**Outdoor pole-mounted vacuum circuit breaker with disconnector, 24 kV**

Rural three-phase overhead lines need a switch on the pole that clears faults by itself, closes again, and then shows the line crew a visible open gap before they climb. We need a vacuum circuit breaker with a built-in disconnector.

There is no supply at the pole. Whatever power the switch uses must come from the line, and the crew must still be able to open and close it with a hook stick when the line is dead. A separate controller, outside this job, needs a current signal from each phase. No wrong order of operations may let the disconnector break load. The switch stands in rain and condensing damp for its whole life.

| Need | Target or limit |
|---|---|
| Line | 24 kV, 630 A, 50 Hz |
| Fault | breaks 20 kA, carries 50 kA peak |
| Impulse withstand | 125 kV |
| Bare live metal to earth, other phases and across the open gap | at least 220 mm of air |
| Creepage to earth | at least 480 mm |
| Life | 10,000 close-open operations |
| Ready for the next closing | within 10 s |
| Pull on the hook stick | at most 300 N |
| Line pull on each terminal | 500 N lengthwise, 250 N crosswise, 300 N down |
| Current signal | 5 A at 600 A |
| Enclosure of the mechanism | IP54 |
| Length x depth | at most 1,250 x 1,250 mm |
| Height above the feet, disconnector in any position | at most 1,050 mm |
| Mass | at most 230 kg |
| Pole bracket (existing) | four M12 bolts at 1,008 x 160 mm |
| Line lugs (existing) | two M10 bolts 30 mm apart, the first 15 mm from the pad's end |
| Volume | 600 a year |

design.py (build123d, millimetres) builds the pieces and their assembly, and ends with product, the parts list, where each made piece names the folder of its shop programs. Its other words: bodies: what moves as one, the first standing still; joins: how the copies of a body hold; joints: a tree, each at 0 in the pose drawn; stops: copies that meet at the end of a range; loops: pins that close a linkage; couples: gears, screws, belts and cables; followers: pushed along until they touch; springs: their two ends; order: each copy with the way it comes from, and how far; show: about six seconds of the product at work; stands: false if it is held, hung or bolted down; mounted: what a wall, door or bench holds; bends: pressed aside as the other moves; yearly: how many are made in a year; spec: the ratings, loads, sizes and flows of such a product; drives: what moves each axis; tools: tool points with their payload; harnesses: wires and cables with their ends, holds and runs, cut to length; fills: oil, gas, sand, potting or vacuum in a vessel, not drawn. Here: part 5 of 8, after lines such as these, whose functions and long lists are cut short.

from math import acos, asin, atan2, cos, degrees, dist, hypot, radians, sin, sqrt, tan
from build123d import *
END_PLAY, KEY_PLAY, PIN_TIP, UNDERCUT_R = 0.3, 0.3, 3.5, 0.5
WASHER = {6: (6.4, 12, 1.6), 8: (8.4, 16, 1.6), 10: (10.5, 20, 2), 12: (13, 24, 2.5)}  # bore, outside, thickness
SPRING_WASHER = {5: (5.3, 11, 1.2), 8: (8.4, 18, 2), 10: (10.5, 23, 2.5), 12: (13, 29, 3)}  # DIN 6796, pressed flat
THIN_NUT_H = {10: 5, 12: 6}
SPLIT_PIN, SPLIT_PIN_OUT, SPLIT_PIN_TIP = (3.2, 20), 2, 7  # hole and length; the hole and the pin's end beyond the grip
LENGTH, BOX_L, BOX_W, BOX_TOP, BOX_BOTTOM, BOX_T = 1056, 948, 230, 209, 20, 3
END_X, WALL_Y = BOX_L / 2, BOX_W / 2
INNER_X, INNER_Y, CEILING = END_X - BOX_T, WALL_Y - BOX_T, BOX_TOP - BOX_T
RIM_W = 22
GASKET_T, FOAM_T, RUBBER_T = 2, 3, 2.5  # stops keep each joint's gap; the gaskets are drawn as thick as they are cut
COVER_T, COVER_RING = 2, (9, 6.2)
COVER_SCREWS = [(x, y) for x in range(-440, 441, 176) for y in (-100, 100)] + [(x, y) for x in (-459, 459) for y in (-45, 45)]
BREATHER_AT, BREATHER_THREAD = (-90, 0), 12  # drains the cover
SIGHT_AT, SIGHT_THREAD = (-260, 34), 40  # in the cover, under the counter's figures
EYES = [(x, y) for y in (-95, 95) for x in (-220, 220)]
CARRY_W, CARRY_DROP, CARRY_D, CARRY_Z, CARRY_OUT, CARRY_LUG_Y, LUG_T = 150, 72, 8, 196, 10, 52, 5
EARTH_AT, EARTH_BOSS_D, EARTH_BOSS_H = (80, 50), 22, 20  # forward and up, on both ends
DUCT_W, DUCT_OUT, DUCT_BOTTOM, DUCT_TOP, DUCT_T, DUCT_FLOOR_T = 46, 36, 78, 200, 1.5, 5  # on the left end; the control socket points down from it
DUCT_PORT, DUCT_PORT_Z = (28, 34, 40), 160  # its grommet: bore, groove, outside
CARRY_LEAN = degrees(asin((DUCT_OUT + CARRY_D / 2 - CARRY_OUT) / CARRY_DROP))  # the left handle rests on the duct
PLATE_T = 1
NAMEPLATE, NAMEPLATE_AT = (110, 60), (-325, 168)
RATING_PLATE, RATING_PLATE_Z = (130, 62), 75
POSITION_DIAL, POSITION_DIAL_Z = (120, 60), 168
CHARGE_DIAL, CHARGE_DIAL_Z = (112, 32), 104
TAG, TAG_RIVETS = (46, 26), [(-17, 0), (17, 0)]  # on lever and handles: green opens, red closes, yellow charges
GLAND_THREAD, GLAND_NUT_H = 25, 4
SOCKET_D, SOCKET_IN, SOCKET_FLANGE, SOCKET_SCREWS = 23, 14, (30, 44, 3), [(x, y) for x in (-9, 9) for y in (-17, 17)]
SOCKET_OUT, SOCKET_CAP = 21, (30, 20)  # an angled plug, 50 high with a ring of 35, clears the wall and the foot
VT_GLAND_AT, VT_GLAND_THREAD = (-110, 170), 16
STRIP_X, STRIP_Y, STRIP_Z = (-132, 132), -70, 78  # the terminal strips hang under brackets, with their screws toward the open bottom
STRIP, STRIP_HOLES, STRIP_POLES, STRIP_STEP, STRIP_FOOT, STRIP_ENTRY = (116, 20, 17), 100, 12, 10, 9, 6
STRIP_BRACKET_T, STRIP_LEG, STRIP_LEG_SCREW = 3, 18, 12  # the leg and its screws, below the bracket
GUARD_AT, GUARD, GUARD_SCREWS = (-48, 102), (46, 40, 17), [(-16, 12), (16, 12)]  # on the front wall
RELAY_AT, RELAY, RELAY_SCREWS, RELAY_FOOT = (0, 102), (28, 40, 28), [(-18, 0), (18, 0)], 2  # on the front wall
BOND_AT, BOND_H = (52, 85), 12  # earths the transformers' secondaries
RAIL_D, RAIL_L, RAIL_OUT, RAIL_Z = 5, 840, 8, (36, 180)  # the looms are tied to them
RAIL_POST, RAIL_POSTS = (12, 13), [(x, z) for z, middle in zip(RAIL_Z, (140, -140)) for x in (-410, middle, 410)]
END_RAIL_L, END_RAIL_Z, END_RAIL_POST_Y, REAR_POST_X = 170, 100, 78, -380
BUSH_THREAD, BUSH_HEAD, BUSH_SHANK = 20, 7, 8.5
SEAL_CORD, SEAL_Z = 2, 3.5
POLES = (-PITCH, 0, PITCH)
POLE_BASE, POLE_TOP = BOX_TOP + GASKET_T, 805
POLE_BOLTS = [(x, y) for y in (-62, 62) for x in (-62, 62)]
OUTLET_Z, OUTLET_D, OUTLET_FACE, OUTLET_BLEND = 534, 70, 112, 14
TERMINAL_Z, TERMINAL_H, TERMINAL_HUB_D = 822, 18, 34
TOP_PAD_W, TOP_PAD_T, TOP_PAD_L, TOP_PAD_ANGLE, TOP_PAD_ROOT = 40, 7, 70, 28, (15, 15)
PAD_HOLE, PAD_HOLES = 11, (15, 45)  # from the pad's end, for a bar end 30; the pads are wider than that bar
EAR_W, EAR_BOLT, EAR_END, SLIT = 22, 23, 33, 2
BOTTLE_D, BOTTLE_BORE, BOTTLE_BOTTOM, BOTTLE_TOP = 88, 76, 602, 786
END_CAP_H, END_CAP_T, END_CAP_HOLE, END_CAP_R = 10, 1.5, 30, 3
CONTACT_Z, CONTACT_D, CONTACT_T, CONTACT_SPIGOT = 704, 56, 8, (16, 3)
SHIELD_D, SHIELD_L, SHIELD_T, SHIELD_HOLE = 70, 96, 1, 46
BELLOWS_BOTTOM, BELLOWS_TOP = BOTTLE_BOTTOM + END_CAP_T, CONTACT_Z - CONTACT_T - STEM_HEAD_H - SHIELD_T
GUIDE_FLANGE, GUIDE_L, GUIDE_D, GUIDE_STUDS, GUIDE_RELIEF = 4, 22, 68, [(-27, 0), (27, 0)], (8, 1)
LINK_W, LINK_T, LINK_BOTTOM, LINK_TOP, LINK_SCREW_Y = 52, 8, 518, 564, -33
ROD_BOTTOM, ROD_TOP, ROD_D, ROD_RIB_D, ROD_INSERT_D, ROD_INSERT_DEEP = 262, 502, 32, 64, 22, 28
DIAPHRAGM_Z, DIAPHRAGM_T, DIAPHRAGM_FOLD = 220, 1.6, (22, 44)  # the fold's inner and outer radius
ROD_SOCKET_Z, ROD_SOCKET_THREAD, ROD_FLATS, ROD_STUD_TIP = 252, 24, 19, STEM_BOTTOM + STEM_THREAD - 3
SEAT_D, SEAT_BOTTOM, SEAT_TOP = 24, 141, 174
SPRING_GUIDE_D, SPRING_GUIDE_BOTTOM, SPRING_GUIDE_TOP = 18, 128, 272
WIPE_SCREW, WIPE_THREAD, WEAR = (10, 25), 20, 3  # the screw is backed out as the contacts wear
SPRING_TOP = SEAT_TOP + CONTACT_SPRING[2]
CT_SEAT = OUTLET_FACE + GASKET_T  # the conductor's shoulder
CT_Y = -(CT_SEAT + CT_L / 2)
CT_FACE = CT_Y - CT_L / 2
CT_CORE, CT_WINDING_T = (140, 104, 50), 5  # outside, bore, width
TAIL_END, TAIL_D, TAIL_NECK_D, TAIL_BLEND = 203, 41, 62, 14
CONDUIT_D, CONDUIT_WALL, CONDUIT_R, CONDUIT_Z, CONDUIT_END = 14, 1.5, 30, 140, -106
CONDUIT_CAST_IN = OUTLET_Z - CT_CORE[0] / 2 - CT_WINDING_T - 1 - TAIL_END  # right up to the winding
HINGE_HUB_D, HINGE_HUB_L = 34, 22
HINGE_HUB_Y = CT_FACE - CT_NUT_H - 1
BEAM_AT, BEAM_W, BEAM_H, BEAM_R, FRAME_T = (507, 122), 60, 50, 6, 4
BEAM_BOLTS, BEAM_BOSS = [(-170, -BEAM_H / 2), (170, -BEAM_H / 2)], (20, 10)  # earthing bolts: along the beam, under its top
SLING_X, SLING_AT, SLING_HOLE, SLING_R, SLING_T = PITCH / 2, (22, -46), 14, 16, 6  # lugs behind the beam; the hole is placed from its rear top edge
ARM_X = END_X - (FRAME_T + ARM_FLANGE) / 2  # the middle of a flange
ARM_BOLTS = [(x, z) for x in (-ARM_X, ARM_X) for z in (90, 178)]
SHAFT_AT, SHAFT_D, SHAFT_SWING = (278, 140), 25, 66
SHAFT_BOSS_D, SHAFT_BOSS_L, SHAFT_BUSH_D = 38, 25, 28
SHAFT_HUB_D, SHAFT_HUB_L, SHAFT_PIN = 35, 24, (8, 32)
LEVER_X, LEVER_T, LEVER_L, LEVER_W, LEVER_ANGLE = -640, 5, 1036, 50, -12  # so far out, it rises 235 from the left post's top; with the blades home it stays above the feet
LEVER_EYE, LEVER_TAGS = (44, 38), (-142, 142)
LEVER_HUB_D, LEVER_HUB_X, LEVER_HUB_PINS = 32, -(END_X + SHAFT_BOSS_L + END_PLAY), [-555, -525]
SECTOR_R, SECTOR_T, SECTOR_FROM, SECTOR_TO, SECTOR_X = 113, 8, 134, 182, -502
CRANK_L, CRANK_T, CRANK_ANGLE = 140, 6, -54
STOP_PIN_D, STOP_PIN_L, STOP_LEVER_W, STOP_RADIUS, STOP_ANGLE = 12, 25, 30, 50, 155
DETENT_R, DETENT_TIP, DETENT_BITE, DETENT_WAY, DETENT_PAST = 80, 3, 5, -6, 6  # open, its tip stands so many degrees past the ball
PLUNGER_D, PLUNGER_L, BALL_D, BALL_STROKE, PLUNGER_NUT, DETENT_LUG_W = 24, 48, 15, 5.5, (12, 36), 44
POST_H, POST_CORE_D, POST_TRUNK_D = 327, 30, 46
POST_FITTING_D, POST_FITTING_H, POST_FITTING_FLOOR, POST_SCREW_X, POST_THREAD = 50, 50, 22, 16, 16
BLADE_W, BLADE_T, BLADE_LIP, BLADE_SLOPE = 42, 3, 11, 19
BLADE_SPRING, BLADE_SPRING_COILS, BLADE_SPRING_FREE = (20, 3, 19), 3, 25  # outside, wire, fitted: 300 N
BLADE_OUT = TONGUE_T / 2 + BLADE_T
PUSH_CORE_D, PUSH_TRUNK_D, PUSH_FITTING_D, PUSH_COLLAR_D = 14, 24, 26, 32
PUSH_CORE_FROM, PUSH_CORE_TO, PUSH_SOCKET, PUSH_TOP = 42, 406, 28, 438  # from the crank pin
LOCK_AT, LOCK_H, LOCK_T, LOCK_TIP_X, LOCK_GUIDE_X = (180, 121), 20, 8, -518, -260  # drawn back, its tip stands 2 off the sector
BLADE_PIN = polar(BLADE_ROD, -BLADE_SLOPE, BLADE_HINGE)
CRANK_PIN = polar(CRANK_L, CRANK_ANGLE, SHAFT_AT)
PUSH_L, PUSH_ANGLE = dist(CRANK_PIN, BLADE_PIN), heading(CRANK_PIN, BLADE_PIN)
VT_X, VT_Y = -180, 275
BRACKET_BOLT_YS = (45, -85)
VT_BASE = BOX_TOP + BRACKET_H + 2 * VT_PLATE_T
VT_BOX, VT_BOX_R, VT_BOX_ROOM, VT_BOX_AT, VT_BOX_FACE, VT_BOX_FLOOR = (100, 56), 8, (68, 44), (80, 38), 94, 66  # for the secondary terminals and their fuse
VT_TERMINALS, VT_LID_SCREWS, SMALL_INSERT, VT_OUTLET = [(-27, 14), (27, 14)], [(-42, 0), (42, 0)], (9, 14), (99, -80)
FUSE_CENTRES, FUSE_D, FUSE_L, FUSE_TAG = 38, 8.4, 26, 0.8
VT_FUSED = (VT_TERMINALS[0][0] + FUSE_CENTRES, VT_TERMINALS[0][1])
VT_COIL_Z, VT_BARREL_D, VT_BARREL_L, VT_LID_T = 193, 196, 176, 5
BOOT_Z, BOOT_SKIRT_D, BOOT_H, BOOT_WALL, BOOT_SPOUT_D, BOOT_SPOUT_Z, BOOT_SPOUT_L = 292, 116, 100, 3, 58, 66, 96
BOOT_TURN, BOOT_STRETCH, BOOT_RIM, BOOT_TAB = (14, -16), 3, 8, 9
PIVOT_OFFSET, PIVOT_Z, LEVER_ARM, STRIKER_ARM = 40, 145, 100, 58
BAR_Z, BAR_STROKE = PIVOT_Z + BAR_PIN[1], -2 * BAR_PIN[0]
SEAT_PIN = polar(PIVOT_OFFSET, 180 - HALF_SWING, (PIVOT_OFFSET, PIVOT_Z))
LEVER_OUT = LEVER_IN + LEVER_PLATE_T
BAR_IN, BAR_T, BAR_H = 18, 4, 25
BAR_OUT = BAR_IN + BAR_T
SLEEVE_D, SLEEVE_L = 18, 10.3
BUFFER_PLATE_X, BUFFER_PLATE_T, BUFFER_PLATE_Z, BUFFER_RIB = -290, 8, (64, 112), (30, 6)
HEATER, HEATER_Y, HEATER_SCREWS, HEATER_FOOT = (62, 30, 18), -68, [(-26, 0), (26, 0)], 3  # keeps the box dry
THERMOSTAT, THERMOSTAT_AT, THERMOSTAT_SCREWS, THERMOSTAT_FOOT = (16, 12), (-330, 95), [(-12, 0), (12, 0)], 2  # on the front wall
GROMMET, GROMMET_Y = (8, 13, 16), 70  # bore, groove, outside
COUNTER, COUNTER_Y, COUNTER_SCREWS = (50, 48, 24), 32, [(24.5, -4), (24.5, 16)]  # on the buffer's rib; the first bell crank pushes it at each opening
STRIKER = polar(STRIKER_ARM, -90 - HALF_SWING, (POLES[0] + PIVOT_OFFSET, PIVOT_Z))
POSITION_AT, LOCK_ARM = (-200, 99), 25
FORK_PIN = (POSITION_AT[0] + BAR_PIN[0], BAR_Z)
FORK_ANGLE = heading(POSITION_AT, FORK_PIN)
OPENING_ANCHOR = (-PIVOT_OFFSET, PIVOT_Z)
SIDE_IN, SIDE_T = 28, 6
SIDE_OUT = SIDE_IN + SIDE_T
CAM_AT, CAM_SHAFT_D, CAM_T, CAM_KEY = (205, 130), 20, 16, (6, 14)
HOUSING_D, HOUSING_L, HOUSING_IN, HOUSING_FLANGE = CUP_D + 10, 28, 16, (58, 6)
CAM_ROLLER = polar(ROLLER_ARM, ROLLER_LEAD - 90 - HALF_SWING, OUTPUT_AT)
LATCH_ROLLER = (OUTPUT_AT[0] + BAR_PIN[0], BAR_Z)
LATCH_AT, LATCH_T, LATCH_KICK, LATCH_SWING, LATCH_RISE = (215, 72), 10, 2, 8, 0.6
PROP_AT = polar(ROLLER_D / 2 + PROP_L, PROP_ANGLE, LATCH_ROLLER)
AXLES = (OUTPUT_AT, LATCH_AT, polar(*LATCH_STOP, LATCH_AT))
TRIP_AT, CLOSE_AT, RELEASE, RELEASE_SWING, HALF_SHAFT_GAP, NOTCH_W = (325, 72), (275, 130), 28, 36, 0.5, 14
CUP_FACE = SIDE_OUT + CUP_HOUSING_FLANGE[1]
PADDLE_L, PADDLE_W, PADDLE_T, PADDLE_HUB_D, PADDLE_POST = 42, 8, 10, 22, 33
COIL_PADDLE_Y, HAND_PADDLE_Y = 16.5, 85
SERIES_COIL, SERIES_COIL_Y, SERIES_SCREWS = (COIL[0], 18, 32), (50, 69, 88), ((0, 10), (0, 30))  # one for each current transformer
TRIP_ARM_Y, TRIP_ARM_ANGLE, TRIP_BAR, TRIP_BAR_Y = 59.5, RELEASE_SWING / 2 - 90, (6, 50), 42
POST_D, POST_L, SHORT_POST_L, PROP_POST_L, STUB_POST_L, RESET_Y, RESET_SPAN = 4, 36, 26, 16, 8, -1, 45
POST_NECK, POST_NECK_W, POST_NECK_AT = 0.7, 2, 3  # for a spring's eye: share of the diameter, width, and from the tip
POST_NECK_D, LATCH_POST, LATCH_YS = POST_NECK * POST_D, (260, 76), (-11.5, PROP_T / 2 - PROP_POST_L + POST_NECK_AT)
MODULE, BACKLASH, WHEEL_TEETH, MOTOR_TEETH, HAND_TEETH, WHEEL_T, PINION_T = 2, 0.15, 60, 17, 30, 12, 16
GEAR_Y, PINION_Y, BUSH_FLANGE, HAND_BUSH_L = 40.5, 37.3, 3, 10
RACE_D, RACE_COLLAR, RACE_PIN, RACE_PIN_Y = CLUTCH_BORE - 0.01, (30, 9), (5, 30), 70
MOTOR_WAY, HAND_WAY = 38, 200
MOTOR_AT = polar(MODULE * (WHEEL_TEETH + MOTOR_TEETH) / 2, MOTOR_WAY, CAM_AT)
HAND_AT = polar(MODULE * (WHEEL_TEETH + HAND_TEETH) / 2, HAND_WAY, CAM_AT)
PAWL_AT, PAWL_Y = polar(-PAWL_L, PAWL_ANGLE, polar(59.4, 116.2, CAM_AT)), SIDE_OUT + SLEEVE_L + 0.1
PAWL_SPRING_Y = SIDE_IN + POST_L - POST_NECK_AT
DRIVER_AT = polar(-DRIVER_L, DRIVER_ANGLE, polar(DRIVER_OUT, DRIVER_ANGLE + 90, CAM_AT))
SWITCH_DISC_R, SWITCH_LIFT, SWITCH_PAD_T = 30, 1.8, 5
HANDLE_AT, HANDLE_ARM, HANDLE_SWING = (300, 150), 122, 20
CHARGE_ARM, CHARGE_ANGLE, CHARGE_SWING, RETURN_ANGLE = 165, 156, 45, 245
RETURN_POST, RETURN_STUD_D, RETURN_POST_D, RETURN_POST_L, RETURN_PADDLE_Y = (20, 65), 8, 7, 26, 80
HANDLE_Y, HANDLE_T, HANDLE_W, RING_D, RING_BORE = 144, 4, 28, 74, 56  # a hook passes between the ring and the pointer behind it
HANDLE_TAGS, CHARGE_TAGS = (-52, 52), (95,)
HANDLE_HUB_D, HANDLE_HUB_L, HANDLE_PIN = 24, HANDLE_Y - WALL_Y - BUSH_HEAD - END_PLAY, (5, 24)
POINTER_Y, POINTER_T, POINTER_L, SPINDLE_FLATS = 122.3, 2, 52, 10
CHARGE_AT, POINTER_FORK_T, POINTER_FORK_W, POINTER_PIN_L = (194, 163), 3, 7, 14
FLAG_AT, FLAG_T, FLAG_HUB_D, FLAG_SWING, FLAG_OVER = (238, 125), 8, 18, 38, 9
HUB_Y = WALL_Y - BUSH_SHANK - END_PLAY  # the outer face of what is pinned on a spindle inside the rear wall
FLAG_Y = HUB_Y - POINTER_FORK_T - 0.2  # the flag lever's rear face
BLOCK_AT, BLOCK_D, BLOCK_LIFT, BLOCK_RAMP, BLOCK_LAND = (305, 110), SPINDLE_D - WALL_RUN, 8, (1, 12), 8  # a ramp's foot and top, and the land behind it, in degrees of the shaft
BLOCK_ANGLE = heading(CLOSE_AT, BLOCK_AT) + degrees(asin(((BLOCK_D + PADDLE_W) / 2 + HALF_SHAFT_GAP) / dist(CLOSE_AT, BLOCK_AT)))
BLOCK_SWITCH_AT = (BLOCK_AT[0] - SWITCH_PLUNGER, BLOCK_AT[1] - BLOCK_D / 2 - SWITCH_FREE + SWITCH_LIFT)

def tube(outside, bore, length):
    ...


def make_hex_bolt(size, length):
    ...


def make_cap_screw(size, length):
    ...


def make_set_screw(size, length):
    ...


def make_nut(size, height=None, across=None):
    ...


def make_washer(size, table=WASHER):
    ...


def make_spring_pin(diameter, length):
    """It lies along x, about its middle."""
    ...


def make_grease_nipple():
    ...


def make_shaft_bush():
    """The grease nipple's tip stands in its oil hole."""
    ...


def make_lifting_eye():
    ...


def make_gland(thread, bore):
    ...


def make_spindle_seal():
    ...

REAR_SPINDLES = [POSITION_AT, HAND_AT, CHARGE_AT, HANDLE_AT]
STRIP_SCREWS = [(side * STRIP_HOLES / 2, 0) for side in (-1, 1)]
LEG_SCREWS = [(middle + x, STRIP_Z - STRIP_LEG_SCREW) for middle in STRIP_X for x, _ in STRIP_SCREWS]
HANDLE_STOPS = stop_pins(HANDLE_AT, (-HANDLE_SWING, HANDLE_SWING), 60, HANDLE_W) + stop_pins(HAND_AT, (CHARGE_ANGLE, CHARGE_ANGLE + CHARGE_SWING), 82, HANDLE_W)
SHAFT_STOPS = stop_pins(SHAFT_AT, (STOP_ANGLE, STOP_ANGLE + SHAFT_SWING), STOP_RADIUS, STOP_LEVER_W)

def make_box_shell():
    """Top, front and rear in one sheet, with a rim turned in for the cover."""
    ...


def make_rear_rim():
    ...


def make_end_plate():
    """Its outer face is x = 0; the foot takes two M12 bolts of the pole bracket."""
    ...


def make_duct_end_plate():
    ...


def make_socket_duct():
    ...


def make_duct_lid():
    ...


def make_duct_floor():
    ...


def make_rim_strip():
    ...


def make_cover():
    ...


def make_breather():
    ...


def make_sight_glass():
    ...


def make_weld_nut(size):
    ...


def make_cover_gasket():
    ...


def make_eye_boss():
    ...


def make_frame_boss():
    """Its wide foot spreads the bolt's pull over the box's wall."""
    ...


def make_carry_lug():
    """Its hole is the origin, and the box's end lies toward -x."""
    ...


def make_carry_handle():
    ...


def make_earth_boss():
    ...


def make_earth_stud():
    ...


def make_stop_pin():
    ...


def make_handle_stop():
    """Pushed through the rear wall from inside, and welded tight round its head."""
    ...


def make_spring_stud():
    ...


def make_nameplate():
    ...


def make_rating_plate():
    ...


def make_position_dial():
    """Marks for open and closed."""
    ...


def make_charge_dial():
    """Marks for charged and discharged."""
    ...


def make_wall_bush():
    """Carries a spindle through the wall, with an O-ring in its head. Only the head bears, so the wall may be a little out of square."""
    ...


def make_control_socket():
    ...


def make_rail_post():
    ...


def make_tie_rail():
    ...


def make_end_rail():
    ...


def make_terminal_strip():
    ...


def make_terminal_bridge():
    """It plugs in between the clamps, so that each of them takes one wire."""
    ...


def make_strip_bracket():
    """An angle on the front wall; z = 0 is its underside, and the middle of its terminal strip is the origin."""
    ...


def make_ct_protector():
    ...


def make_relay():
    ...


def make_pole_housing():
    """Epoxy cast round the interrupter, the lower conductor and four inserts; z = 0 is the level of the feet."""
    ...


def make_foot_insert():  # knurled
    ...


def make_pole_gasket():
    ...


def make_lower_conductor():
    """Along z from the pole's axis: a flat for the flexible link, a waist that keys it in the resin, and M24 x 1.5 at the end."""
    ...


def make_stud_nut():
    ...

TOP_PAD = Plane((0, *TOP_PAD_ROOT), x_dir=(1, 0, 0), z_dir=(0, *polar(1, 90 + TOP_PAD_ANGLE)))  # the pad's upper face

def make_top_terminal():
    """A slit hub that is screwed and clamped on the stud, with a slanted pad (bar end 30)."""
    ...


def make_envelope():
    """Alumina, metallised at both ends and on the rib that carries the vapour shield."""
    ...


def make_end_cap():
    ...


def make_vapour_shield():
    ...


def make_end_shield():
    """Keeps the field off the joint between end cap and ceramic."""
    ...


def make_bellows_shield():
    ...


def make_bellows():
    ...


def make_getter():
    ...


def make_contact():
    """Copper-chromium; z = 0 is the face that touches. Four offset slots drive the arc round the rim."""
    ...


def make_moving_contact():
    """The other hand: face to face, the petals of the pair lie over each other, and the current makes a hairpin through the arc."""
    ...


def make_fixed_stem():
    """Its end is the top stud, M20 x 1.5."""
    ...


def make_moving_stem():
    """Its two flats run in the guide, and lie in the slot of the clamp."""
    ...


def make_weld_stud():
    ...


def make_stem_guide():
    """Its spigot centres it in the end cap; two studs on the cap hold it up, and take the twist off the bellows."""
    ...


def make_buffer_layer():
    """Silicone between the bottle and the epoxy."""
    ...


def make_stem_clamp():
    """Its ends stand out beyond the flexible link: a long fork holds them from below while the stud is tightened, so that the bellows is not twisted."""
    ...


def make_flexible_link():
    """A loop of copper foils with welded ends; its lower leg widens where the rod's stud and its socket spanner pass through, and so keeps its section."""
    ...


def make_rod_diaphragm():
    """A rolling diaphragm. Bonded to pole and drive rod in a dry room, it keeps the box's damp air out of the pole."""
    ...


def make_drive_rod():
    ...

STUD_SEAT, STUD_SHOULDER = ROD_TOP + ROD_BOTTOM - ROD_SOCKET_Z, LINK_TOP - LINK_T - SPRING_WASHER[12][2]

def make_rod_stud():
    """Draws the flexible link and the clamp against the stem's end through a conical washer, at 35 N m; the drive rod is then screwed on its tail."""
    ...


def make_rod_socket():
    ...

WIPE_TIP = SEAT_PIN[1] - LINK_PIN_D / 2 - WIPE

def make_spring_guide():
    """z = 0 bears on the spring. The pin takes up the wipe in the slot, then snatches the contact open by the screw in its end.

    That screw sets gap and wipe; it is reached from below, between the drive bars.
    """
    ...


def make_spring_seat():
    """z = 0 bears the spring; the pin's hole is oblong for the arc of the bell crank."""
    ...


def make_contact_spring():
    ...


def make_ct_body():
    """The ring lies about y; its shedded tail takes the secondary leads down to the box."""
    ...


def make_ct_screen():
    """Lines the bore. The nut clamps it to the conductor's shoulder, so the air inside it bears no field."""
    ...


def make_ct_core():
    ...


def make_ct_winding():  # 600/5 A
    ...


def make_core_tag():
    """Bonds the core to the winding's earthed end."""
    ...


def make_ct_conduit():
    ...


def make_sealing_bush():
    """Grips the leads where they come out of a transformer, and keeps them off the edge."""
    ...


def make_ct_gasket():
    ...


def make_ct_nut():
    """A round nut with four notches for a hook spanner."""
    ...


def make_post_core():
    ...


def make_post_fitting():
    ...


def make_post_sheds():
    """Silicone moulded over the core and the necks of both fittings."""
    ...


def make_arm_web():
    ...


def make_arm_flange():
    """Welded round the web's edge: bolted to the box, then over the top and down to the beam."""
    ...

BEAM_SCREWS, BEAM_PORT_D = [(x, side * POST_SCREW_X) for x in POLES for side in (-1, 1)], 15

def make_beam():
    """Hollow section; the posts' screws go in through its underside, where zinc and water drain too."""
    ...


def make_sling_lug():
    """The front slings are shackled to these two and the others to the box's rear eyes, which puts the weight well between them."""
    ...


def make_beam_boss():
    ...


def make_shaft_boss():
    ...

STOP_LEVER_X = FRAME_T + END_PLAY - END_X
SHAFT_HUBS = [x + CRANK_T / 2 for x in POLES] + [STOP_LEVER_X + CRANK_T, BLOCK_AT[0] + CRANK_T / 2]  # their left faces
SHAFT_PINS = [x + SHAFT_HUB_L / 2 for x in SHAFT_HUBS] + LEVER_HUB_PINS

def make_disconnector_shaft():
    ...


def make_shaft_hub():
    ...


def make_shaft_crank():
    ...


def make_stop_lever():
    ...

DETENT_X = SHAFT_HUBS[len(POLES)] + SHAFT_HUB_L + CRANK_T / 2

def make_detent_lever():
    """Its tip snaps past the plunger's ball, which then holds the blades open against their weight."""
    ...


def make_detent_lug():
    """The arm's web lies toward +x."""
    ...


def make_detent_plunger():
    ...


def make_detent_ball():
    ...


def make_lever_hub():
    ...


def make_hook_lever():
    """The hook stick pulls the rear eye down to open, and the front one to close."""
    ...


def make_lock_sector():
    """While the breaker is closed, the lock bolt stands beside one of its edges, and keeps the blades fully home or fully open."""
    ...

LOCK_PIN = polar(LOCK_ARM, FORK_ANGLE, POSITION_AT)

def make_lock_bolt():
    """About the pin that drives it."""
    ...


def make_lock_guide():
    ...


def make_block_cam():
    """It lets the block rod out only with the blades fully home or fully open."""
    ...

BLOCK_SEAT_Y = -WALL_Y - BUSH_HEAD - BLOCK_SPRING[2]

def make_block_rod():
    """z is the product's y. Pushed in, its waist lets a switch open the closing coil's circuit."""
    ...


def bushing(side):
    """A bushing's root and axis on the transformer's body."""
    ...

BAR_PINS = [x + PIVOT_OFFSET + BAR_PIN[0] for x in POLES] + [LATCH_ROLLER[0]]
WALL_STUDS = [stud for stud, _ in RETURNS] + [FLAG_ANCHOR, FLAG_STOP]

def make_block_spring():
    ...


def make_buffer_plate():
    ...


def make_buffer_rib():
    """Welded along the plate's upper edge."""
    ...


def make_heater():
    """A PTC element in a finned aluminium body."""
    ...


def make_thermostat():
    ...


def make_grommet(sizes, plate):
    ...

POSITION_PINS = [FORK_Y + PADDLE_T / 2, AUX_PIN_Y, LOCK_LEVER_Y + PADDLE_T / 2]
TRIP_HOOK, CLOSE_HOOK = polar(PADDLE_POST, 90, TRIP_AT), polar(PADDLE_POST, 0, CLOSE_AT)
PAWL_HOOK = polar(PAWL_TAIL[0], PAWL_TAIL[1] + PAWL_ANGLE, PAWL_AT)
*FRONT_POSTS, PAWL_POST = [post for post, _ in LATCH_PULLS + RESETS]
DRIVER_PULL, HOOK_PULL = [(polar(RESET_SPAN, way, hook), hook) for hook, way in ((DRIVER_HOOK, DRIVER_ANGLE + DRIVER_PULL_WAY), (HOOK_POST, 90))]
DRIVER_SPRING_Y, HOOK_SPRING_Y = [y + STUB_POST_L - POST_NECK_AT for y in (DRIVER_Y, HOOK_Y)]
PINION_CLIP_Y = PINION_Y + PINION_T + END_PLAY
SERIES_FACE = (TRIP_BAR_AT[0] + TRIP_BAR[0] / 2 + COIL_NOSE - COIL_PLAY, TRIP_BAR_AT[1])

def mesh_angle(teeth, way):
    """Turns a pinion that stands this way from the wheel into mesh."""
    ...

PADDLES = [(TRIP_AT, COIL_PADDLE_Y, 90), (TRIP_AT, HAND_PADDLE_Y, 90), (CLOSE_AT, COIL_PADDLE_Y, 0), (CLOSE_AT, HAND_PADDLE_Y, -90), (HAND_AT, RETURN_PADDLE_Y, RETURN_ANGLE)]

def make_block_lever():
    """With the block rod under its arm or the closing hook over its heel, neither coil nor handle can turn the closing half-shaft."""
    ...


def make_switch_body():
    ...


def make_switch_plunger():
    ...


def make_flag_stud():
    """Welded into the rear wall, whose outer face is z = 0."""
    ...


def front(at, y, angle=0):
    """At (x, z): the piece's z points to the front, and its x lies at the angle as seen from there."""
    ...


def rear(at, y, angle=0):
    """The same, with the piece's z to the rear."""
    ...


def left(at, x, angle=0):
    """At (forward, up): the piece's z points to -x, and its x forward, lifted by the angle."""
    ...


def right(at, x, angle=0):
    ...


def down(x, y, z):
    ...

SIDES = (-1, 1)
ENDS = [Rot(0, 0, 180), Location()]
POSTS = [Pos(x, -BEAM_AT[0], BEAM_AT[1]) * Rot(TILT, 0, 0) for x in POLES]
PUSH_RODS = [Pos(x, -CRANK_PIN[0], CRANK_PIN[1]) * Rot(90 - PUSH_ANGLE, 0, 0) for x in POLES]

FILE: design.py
BLADE_SEAT = BLADE_OUT + BLADE_SPRING[2]
FLIPS = [Location(), Rot(180, 0, 0)]
CLEVIS_PINS = [(CRANK_PIN, PUSH_FITTING_D / 2, PUSH_ANGLE), (BLADE_PIN, BLADE_OUT, 180 - BLADE_SLOPE)]  # place, half grip, and the way of the split pin's eye
EARS = [left((EAR_BOLT, TERMINAL_Z + TERMINAL_H / 2), x, 90) for x in POLES] + [left((HINGE_HUB_L / 2 - HINGE_HUB_Y, OUTLET_Z - EAR_BOLT), x) for x in POLES]
BEAM_EARTHS = [POSTS[1] * front(at, -BEAM_W / 2) for at in BEAM_BOLTS]
EARTHS = [left(EARTH_AT, -END_X), right(EARTH_AT, END_X)]
DUCT = ENDS[0] * Pos(END_X, 0, DUCT_BOTTOM)
SOCKET = DUCT * down(SOCKET_OUT, 0, 0)
TIE_POSTS = [
    *[rear(at, -INNER_Y) for at in RAIL_POSTS],
    *[end * left((side * END_RAIL_POST_Y, END_RAIL_Z), INNER_X) for end in ENDS for side in SIDES],
    front((REAR_POST_X, END_RAIL_Z), INNER_Y, 90),
]
SHAFT_BOSSES = [left(SHAFT_AT, -END_X, 90), right(SHAFT_AT, END_X, 90)]
PLUNGER = left(SHAFT_AT, DETENT_X, DETENT_WAY) * Pos(DETENT_R - DETENT_BITE + BALL_STROKE, 0, 0) * Rot(0, -90, 0)
PLUNGER_SEAT = PLUNGER * Pos(0, 0, -PLUNGER_L / 2)
HOOK_LEVER, SWITCHING_HANDLE, CHARGING_HANDLE = left(SHAFT_AT, LEVER_X, LEVER_ANGLE), rear(HANDLE_AT, HANDLE_Y), rear(HAND_AT, HANDLE_Y, CHARGE_ANGLE)
TAGS = [lever * Pos(along, 0, thickness) for lever, thickness, tags in ((HOOK_LEVER, LEVER_T, LEVER_TAGS), (SWITCHING_HANDLE, HANDLE_T, HANDLE_TAGS), (CHARGING_HANDLE, HANDLE_T, CHARGE_TAGS)) for along in tags]
RIVETS = [tag * Pos(*at, PLATE_T) for tag in TAGS for at in TAG_RIVETS]
RIB = Pos(BUFFER_PLATE_X + BUFFER_PLATE_T / 2, 0, BUFFER_PLATE_Z[1])
COUNTER_SEAT = RIB * Pos(-BUFFER_RIB[0] / 2, COUNTER_Y, BUFFER_RIB[1])
HEATER_SEAT = right((-HEATER_Y, STRIKER[1]), BUFFER_PLATE_X + BUFFER_PLATE_T)
VT = Pos(VT_X, VT_Y, VT_BASE)
BRACKET_BOLTS = [Pos(VT_X, y, BOX_TOP) for y in BRACKET_BOLT_YS]
VT_COIL = VT * Pos(0, 0, VT_COIL_Z) * Rot(0, 90, 0)
VT_SECONDARY_BOX = VT * front(VT_BOX_AT, 0)
SMALL_INSERTS = [Pos(*at, VT_BOX_FACE + GASKET_T) for at in VT_LID_SCREWS] + [Pos(*VT_FUSED, VT_BOX_FLOOR)]
VT_SCREWS = [(*VT_FUSED, VT_BOX_FLOOR + FUSE_TAG), (*VT_TERMINALS[1], VT_BOX_FLOOR), (*VT_TERMINALS[0], VT_BOX_FLOOR + FUSE_TAG)]
SEALING_BUSHES = [*[rear((x, CONDUIT_Z), CONDUIT_END) for x in POLES], VT * down(*VT_OUTLET, VT_BOX_AT[1] - VT_BOX[1] / 2)]
BOOTS = [VT * bushing(side) * Pos(0, 0, BOOT_Z) * Rot(0, 0, turn) for side, turn in zip(SIDES, BOOT_TURN)]
LEAD_BOLTS = [Pos(x, 0, TERMINAL_Z) * Location(TOP_PAD) * Pos(0, TOP_PAD_L - PAD_HOLES[1], 0) for x in POLES[:2]]
WALL_BUSHES = [rear(at, WALL_Y) for at in REAR_SPINDLES] + [front(at, -WALL_Y) for at in (POSITION_AT, BLOCK_AT)]
SPINDLE_ENDS = [rear(POSITION_AT, POINTER_Y + POINTER_T), rear(CHARGE_AT, POINTER_Y + POINTER_T), rear(HANDLE_AT, HANDLE_Y + HANDLE_T)]
MOTOR_TURN = mesh_angle(MOTOR_TEETH, MOTOR_WAY)
PIVOTS = [(x + PIVOT_OFFSET, PIVOT_Z) for x in POLES]
LEVER_PINS = [(x + SEAT_PIN[0], SEAT_PIN[1]) for x in POLES] + [STRIKER, CAM_ROLLER]
HALF_SHAFTS = (TRIP_AT, CLOSE_AT)
ROLLERS = (STRIKER, CAM_ROLLER, LATCH_ROLLER)
HOUSINGS = [rear(CAM_AT, -SIDE_IN, 180), front(CAM_AT, SIDE_IN)]
CAM_BEARINGS = [housing * Pos(0, 0, HOUSING_IN - HOUSING_L / 2) for housing in HOUSINGS]
CUP_SEATS = [place(at, y) for place, y in ((rear, -CUP_FACE), (front, CUP_FACE)) for at in HALF_SHAFTS]
GUIDE_SEATS = [down(x + dx, y, BOTTLE_BOTTOM) for x in POLES for dx, y in GUIDE_STUDS]
STRIPS = [down(x, STRIP_Y, STRIP_Z) for x in STRIP_X]
SERIES_COILS = [Pos(SERIES_FACE[0], y, SERIES_FACE[1]) * Rot(0, 0, 180) for y in SERIES_COIL_Y]
RESET_YS = (RESET_Y, RESET_Y, PAWL_SPRING_Y)
SMALL_CLIPS = [
    *[rear(at, LEVER_OUT + END_PLAY, 180) for at in LEVER_PINS],
    *[rear((x, BAR_Z), BAR_OUT + END_PLAY, 180) for x in BAR_PINS],
    rear(PROP_AT, LATCH_T / 2 + END_PLAY, 180), front(FLAG_AT, FLAG_Y - FLAG_T - END_PLAY), front(DRIVER_AT, GEAR_Y - END_PLAY),
]
PIVOT_CLIPS = [
    *[rear(at, BAR_OUT + END_PLAY, 180) for at in [*PIVOTS, OPENING_ANCHOR]],
    rear(FORK_PIN, BAR_OUT + SLEEVE_L + END_PLAY, 180),
    *[front(at, -SIDE_OUT - END_PLAY) for at in (*AXLES, PAWL_AT)],
]
SPLIT_PINS = [right(at, x - out - SPLIT_PIN_OUT, turn) for at, out, turn in CLEVIS_PINS for x in POLES]
SPINDLE_CLIPS = [
    *[place(at, side * (CUP_FACE + END_PLAY), turn) for at in HALF_SHAFTS for place, side, turn in ((front, -1, 0), (rear, 1, 180))],
    front(POSITION_AT, HUB_Y), rear(POSITION_AT, -HUB_Y, 180), front(HAND_AT, HUB_Y), rear(MOTOR_AT, PINION_CLIP_Y),
]
HUB_PINS = [
    *[front(at, y, angle + 90) for at, y, angle in PADDLES],
    *[front(POSITION_AT, y, FORK_ANGLE + 90) for y in POSITION_PINS],
    front(HANDLE_AT, HUB_Y - PADDLE_T / 2), front(TRIP_AT, TRIP_ARM_Y, TRIP_ARM_ANGLE + 90), front(HANDLE_AT, RETURN_PADDLE_Y, -90),
    front(CLOSE_AT, -COIL_PADDLE_Y, BLOCK_ANGLE + 90),
]
SPRING_POSTS = [
    *[rear(post, RESET_Y + POST_NECK_AT - POST_L) for post in FRONT_POSTS[2:]],
    front(LATCH_POST, LATCH_YS[0] - POST_NECK_AT + POST_L), rear(PAWL_POST, SIDE_IN),
]
SHORT_POSTS = [
    *[rear(post, y + POST_NECK_AT - SHORT_POST_L) for post, y in zip(FRONT_POSTS, LATCH_YS)],
    *[front(hook, RESET_Y - POST_NECK_AT + SHORT_POST_L) for hook in (TRIP_HOOK, CLOSE_HOOK)],
    rear(PAWL_HOOK, PAWL_SPRING_Y + POST_NECK_AT - SHORT_POST_L), rear(HOOK_PULL[0], HOOK_SPRING_Y + POST_NECK_AT - SHORT_POST_L),
]
CHARGING_PINS = [front(HAND_AT, y, CHARGE_ANGLE + 90) for y in (RACE_PIN_Y, HANDLE_Y - HANDLE_HUB_L / 2)]

if __name__ == "__main__":
    def copies(piece, places):
        return [place * piece for place in places]

    washer = {size: make_washer(size) for size in WASHER}
    spring_washer = {size: make_washer(size, SPRING_WASHER) for size in SPRING_WASHER}
    lift = {size: WASHER[size][2] for size in WASHER}
    nut = {size: make_nut(size) for size in (8, 10)}
    assembly = Compound(children=[
        Location() * make_box_shell(),  # Box shell-1
        Location() * make_rear_rim(),  # Rear rim-1
        ENDS[0] * Pos(END_X, 0, 0) * make_duct_end_plate(),  # Duct end plate-1
        Pos(END_X, 0, 0) * make_end_plate(),  # End plate-1
        *copies(make_rim_strip(), [end * Pos(INNER_X - RIM_W / 2, 0, BOX_BOTTOM) for end in ENDS]),  # Rim strip
        left((0, STRIKER[1]), BUFFER_PLATE_X + BUFFER_PLATE_T) * make_buffer_plate(),  # Buffer plate-1
        RIB * make_buffer_rib(),  # Buffer rib-1
        right((-GROMMET_Y, STRIKER[1]), BUFFER_PLATE_X) * make_grommet(GROMMET, BUFFER_PLATE_T),  # Grommet-1
        DUCT * make_socket_duct(),  # Socket duct-1
        DUCT * make_duct_floor(),  # Duct floor-1
        DUCT * Pos(0, 0, DUCT_TOP - DUCT_BOTTOM) * make_duct_lid(),  # Duct lid-1
        right((0, DUCT_PORT_Z), -END_X) * make_grommet(DUCT_PORT, BOX_T),  # Duct grommet-1
        *copies(make_carry_lug(), [end * front((END_X + CARRY_OUT, CARRY_Z), side * CARRY_LUG_Y + LUG_T / 2) for end in ENDS for side in SIDES]),  # Carry lug
        *copies(make_carry_handle(), [end * Pos(END_X + CARRY_OUT, 0, CARRY_Z) * Rot(0, -lean, 0) for end, lean in zip(ENDS, (CARRY_LEAN, 0))]),  # Carry handle
        *copies(make_earth_boss(), EARTHS),  # Earth boss
        *copies(washer[12], [earth * Pos(0, 0, EARTH_BOSS_H) for earth in EARTHS]),  # Earth washer
        *copies(make_hex_bolt(12, 20), [earth * Pos(0, 0, EARTH_BOSS_H + lift[12]) for earth in EARTHS]),  # Earth bolt
        rear(BOND_AT, -INNER_Y) * make_earth_stud(),  # Earth stud-1
        rear(BOND_AT, BOND_H - INNER_Y) * make_cap_screw(5, 10),  # Earth screw-1
        *copies(make_handle_stop(), [rear(at, INNER_Y) for at in HANDLE_STOPS]),  # Handle stop
        *copies(make_stop_pin(), [right(at, FRAME_T - END_X) for at in SHAFT_STOPS]),  # Stop pin
        *copies(make_spring_stud(), [front(stud, WALL_Y) for stud in WALL_STUDS]),  # Spring stud
        front(FLAG_AT, WALL_Y) * make_flag_stud(),  # Flag stud-1
        *copies(make_tie_rail(), [Pos(0, RAIL_OUT - INNER_Y, z) for z in RAIL_Z]),  # Tie rail
        *copies(make_end_rail(), [end * Pos(INNER_X - RAIL_OUT, 0, END_RAIL_Z) for end in ENDS]),  # End rail
        *copies(make_rail_post(), TIE_POSTS),  # Rail post
        left(LOCK_AT, LOCK_GUIDE_X) * make_lock_guide(),  # Lock guide-1
        rear(NAMEPLATE_AT, WALL_Y) * make_nameplate(),  # Nameplate-1
        right((0, RATING_PLATE_Z), END_X) * make_rating_plate(),  # Rating plate-1
        rear((POSITION_AT[0], POSITION_DIAL_Z), WALL_Y, 180) * make_position_dial(),  # Position dial-1
        rear((CHARGE_AT[0], CHARGE_DIAL_Z), WALL_Y, 180) * make_charge_dial(),  # Charge dial-1
        *copies(make_lifting_eye(), [Pos(x, y, BOX_TOP) for x, y in EYES]),  # Lifting eye
        *copies(make_eye_boss(), [down(x, y, CEILING) for x, y in EYES]),  # Eye boss
        *copies(make_frame_boss(), [*[rear(at, -INNER_Y) for at in ARM_BOLTS], *[bolt * down(0, 0, -BOX_T) for bolt in BRACKET_BOLTS]]),  # Frame boss
        *copies(make_wall_bush(), WALL_BUSHES),  # Wall bush
        *copies(make_spindle_seal(), [bush * Pos(0, 0, SEAL_Z) for bush in WALL_BUSHES]),  # Spindle seal
        *copies(make_nut(BUSH_THREAD, GLAND_NUT_H, 24), [bush * down(0, 0, -BOX_T) for bush in WALL_BUSHES]),  # Bush nut
        *copies(make_gland(GLAND_THREAD, CONDUIT_D), [front((x, CONDUIT_Z), -WALL_Y) for x in POLES]),  # Conduit gland
        *copies(make_nut(GLAND_THREAD, GLAND_NUT_H, 30), [rear((x, CONDUIT_Z), -INNER_Y) for x in POLES]),  # Conduit gland nut
        rear(VT_GLAND_AT, WALL_Y) * make_gland(VT_GLAND_THREAD, 8),  # Supply gland-1
        front(VT_GLAND_AT, INNER_Y) * make_nut(VT_GLAND_THREAD, GLAND_NUT_H, 19),  # Supply gland nut-1
        SOCKET * make_control_socket(),  # Control socket-1
        *copies(make_cap_screw(3, 8), [SOCKET * Pos(*at, SOCKET_FLANGE[2]) for at in SOCKET_SCREWS]),  # Socket screw
        *copies(make_strip_bracket(), [Pos(x, STRIP_Y, STRIP_Z) for x in STRIP_X]),  # Strip bracket
        *copies(make_cap_screw(3, 6), [rear(at, STRIP_BRACKET_T - INNER_Y) for at in LEG_SCREWS]),  # Strip bracket screw
        *copies(make_terminal_strip(), STRIPS),  # Terminal strip
        *copies(make_cap_screw(3, 12), [strip * Pos(*at, STRIP_FOOT) for strip in STRIPS for at in STRIP_SCREWS]),  # Strip screw
        STRIPS[0] * Pos(0, 0, STRIP[2]) * make_terminal_bridge(),  # Terminal bridge-1
        rear(GUARD_AT, -INNER_Y, 180) * make_ct_protector(),  # CT protector-1
        *copies(make_cap_screw(3, 20), [rear(GUARD_AT, -INNER_Y, 180) * Pos(*at, GUARD[2]) for at in GUARD_SCREWS]),  # Protector screw
        rear(RELAY_AT, -INNER_Y) * make_relay(),  # Anti-pump relay-1
        *copies(make_cap_screw(3, 5), [rear(RELAY_AT, -INNER_Y) * Pos(*at, RELAY_FOOT) for at in RELAY_SCREWS]),  # Relay screw

        Pos(0, 0, BOX_BOTTOM - GASKET_T) * make_cover_gasket(),  # Cover gasket-1
        *copies(tube(*COVER_RING, GASKET_T), [down(x, y, BOX_BOTTOM) for x, y in COVER_SCREWS]),  # Cover ring
        Pos(0, 0, BOX_BOTTOM - GASKET_T - COVER_T) * make_cover(),  # Cover-1
        *copies(make_hex_bolt(6, 12), [down(x, y, BOX_BOTTOM - GASKET_T - COVER_T) for x, y in COVER_SCREWS]),  # Cover screw
        *copies(make_weld_nut(6), [Pos(x, y, BOX_BOTTOM + BOX_T) for x, y in COVER_SCREWS]),  # Cover nut
        down(*BREATHER_AT, BOX_BOTTOM - GASKET_T - COVER_T) * make_breather(),  # Breather-1
        Pos(*BREATHER_AT, BOX_BOTTOM - GASKET_T) * make_nut(BREATHER_THREAD, GLAND_NUT_H, 15),  # Breather nut-1
        down(*SIGHT_AT, BOX_BOTTOM - GASKET_T - COVER_T) * make_sight_glass(),  # Sight glass-1
        Pos(*SIGHT_AT, BOX_BOTTOM - GASKET_T) * make_nut(SIGHT_THREAD, GLAND_NUT_H, 46),  # Sight glass nut-1
        HEATER_SEAT * make_heater(),  # Heater-1
        *copies(make_cap_screw(4, 10), [HEATER_SEAT * Pos(*at, HEATER_FOOT) for at in HEATER_SCREWS]),  # Heater screw
        rear(THERMOSTAT_AT, -INNER_Y) * make_thermostat(),  # Thermostat-1
        *copies(make_cap_screw(3, 5), [rear(THERMOSTAT_AT, -INNER_Y) * Pos(*at, THERMOSTAT_FOOT) for at in THERMOSTAT_SCREWS]),  # Thermostat screw

        *copies(make_pole_housing(), [Pos(x, 0, 0) for x in POLES]),  # Pole housing
        *copies(make_foot_insert(), [Pos(x + dx, y, BOX_TOP) for x in POLES for dx, y in POLE_BOLTS]),  # Foot insert
        *copies(make_pole_gasket(), [Pos(x, 0, BOX_TOP) for x in POLES]),  # Pole gasket
        *copies(spring_washer[10], [down(x + dx, y, CEILING - BAR_T) for x in POLES for dx, y in POLE_BOLTS]),  # Pole washer
        *copies(make_hex_bolt(10, 25), [down(x + dx, y, CEILING - BAR_T - SPRING_WASHER[10][2]) for x in POLES for dx, y in POLE_BOLTS]),  # Pole bolt
        *copies(make_lower_conductor(), [front((x, OUTLET_Z), 0) for x in POLES]),  # Lower conductor
        *copies(make_stud_nut(), [Pos(x, 0, POLE_TOP) for x in POLES]),  # Stud nut
        *copies(make_top_terminal(), [Pos(x, 0, TERMINAL_Z) for x in POLES]),  # Top terminal
        *copies(make_hex_bolt(8, 35), [ear * Pos(0, 0, EAR_W / 2) for ear in EARS]),  # Clamp bolt
        *copies(spring_washer[8], [ear * down(0, 0, -EAR_W / 2) for ear in EARS]),  # Clamp washer
        *copies(nut[8], [ear * down(0, 0, -EAR_W / 2 - SPRING_WASHER[8][2]) for ear in EARS]),  # Clamp nut
        *copies(make_envelope(), [Pos(x, 0, BOTTLE_BOTTOM + END_CAP_H) for x in POLES]),  # Envelope
        *copies(make_end_cap(), [place(x, 0, z) for x in POLES for place, z in ((Pos, BOTTLE_BOTTOM), (down, BOTTLE_TOP))]),  # End cap
        *copies(make_end_shield(), [place(x, 0, z) for x in POLES for place, z in ((Pos, BOTTLE_BOTTOM + END_CAP_T), (down, BOTTLE_TOP - END_CAP_T))]),  # End shield
        *copies(make_vapour_shield(), [Pos(x, 0, CONTACT_Z) for x in POLES]),  # Vapour shield
        *copies(make_getter(), [down(x, 0, BOTTLE_TOP - END_CAP_T) for x in POLES]),  # Getter
        *copies(make_fixed_stem(), [Pos(x, 0, CONTACT_Z + CONTACT_T) for x in POLES]),  # Fixed stem
        *copies(make_contact(), [Pos(x, 0, CONTACT_Z) for x in POLES]),  # Contact
        *copies(make_moving_contact(), [down(x, 0, CONTACT_Z) for x in POLES]),  # Moving contact
        *copies(make_moving_stem(), [down(x, 0, CONTACT_Z - CONTACT_T) for x in POLES]),  # Moving stem
        *copies(make_bellows_shield(), [down(x, 0, BELLOWS_TOP + SHIELD_T) for x in POLES]),  # Bellows shield
        *copies(make_bellows(), [Pos(x, 0, BELLOWS_BOTTOM) for x in POLES]),  # Bellows
        *copies(make_stem_guide(), [Pos(x, 0, BOTTLE_BOTTOM) for x in POLES]),  # Stem guide
        *copies(make_weld_stud(), GUIDE_SEATS),  # Guide stud
        *copies(spring_washer[5], [seat * Pos(0, 0, GUIDE_FLANGE) for seat in GUIDE_SEATS]),  # Guide washer
        *copies(make_nut(5), [seat * Pos(0, 0, GUIDE_FLANGE + SPRING_WASHER[5][2]) for seat in GUIDE_SEATS]),  # Guide nut
        *copies(make_buffer_layer(), [Pos(x, 0, BOTTLE_BOTTOM) for x in POLES]),  # Buffer layer
        *copies(make_stem_clamp(), [Pos(x, 0, LINK_TOP) for x in POLES]),  # Stem clamp
        *copies(make_flexible_link(), [Pos(x, 0, LINK_BOTTOM) for x in POLES]),  # Flexible link
        *copies(spring_washer[8], [down(x, LINK_SCREW_Y, LINK_BOTTOM) for x in POLES]),  # Link washer
        *copies(make_cap_screw(8, 25), [down(x, LINK_SCREW_Y, LINK_BOTTOM - SPRING_WASHER[8][2]) for x in POLES]),  # Link screw
        *copies(make_drive_rod(), [Pos(x, 0, ROD_BOTTOM) for x in POLES]),  # Drive rod
        *copies(make_rod_diaphragm(), [Pos(x, 0, DIAPHRAGM_Z) for x in POLES]),  # Rod diaphragm
        *copies(spring_washer[12], [Pos(x, 0, STUD_SHOULDER) for x in POLES]),  # Stem washer
        *copies(make_rod_stud(), [Pos(x, 0, STUD_SEAT) for x in POLES]),  # Rod stud
        *copies(make_rod_socket(), [place(x, 0, z) for place, z in ((Pos, ROD_SOCKET_Z), (down, STUD_SEAT)) for x in POLES]),  # Rod socket
        *copies(make_nut(12, THIN_NUT_H[12]), [down(x, 0, ROD_SOCKET_Z) for x in POLES] + [rod * Pos(0, 0, PUSH_TOP) for rod in PUSH_RODS]),  # Setting nut
        *copies(make_spring_guide(), [Pos(x, 0, SPRING_TOP) for x in POLES]),  # Spring guide
        *copies(make_set_screw(*WIPE_SCREW), [down(x, 0, WIPE_TIP - WIPE_SCREW[1]) for x in POLES]),  # Wipe screw
        *copies(make_nut(10, THIN_NUT_H[10]), [down(x, 0, SPRING_GUIDE_BOTTOM) for x in POLES]),  # Wipe nut
        *copies(make_contact_spring(), [Pos(x, 0, SEAT_TOP) for x in POLES]),  # Contact spring
        *copies(make_spring_seat(), [Pos(x, 0, SEAT_TOP) for x in POLES]),  # Spring seat

        *copies(make_ct_gasket(), [front((x, OUTLET_Z), -OUTLET_FACE) for x in POLES]),  # CT gasket
        *copies(make_ct_body(), [Pos(x, CT_Y, OUTLET_Z) for x in POLES]),  # CT body
        *copies(make_ct_screen(), [front((x, OUTLET_Z), -CT_SEAT) for x in POLES]),  # CT screen
        *copies(make_ct_core(), [front((x, OUTLET_Z), CT_Y) for x in POLES]),  # CT core
        *copies(make_ct_winding(), [front((x, OUTLET_Z), CT_Y) for x in POLES]),  # CT winding
        *copies(make_ct_conduit(), [Pos(x, CT_Y, TAIL_END + CONDUIT_CAST_IN) for x in POLES]),  # CT conduit
        *copies(make_sealing_bush(), SEALING_BUSHES),  # Sealing bush
        *copies(make_core_tag(), [Pos(x, CT_Y, OUTLET_Z + CT_CORE[0] / 2) for x in POLES]),  # Core tag
        *copies(make_ct_nut(), [front((x, OUTLET_Z), CT_FACE) for x in POLES]),  # CT nut

        *copies(make_arm_web(), [left((0, 0), FRAME_T - END_X), left((0, 0), END_X)]),  # Arm web
        *copies(make_arm_flange(), [left((0, 0), side * ARM_X) for side in SIDES]),  # Arm flange
        POSTS[1] * make_beam(),  # Beam-1
        *copies(make_beam_boss(), BEAM_EARTHS),  # Beam boss
        *copies(make_sling_lug(), [POSTS[1] * right((-BEAM_W / 2, 0), side * SLING_X - SLING_T / 2, 180) for side in SIDES]),  # Sling lug
        *copies(make_hex_bolt(10, 20), [front(at, -WALL_Y - FRAME_T - SPRING_WASHER[10][2]) for at in ARM_BOLTS] + [at * Pos(0, 0, BEAM_BOSS[1] + lift[10]) for at in BEAM_EARTHS]),  # Frame bolt
        *copies(spring_washer[10], [front(at, -WALL_Y - FRAME_T) for at in ARM_BOLTS]),  # Frame washer
        *copies(washer[10], [at * Pos(0, 0, BEAM_BOSS[1]) for at in BEAM_EARTHS]),  # Beam washer
        *copies(make_shaft_boss(), SHAFT_BOSSES),  # Shaft boss
        *copies(make_shaft_bush(), SHAFT_BOSSES),  # Shaft bush
        *copies(make_grease_nipple(), [boss * Pos(SHAFT_BOSS_D / 2, 0, SHAFT_BOSS_L / 2) * Rot(0, 90, 0) for boss in SHAFT_BOSSES]),  # Grease nipple
        left(SHAFT_AT, 0, 90) * make_disconnector_shaft(),  # Disconnector shaft-1
        *copies(make_shaft_hub(), [right(SHAFT_AT, x, 90) for x in SHAFT_HUBS]),  # Shaft hub
        *copies(make_shaft_crank(), [left(SHAFT_AT, x + CRANK_T / 2, CRANK_ANGLE) for x in POLES]),  # Shaft crank
        right(SHAFT_AT, STOP_LEVER_X, STOP_ANGLE) * make_stop_lever(),  # Stop lever-1
        left(SHAFT_AT, DETENT_X + CRANK_T / 2, DETENT_WAY + DETENT_PAST - SHAFT_SWING) * make_detent_lever(),  # Detent lever-1
        PLUNGER_SEAT * Pos(0, 0, -CRANK_T / 2) * make_detent_lug(),  # Detent lug-1
        PLUNGER * make_detent_plunger(),  # Detent plunger-1
        PLUNGER * make_detent_ball(),  # Detent ball-1
        *copies(make_nut(PLUNGER_D, *PLUNGER_NUT), [PLUNGER_SEAT * flip * Pos(0, 0, CRANK_T / 2) for flip in FLIPS]),  # Plunger nut
        *copies(make_spring_pin(*SHAFT_PIN), [left(SHAFT_AT, x, 90) for x in SHAFT_PINS]),  # Shaft pin
        left(SHAFT_AT, LEVER_HUB_X, 90) * make_lever_hub(),  # Lever hub-1
        left(SHAFT_AT, SECTOR_X) * make_lock_sector(),  # Lock sector-1
        HOOK_LEVER * make_hook_lever(),  # Hook lever-1
        front(LOCK_PIN, LOCK_T / 2 - LOCK_AT[0]) * make_lock_bolt(),  # Lock bolt-1
        left(SHAFT_AT, BLOCK_AT[0] + CRANK_T / 2) * make_block_cam(),  # Block cam-1
        rear(BLOCK_AT, 0) * make_block_rod(),  # Block rod-1
        rear(BLOCK_AT, BLOCK_SEAT_Y) * make_block_spring(),  # Block spring-1
        front(CLOSE_AT, PADDLE_T / 2 - COIL_PADDLE_Y, BLOCK_ANGLE) * make_block_lever(),  # Block lever-1
        front(BLOCK_SWITCH_AT, -SIDE_OUT - SWITCH_PAD_T) * make_switch_body(),  # Block switch-1
        front(BLOCK_SWITCH_AT, -SIDE_OUT - SWITCH_PAD_T) * make_switch_plunger(),  # Block plunger-1
        *copies(make_post_core(), [post * Pos(0, 0, POST_FITTING_FLOOR) for post in POSTS]),  # Post core
        *copies(make_post_fitting(), [post * end for post in POSTS for end in (Rot(0, 0, 90), down(0, 0, POST_H))]),  # Post fitting
        *copies(make_post_sheds(), POSTS),  # Post sheds
        *copies(make_cap_screw(8, 16), [POSTS[1] * down(*at, -FRAME_T) for at in BEAM_SCREWS]),  # Post screw
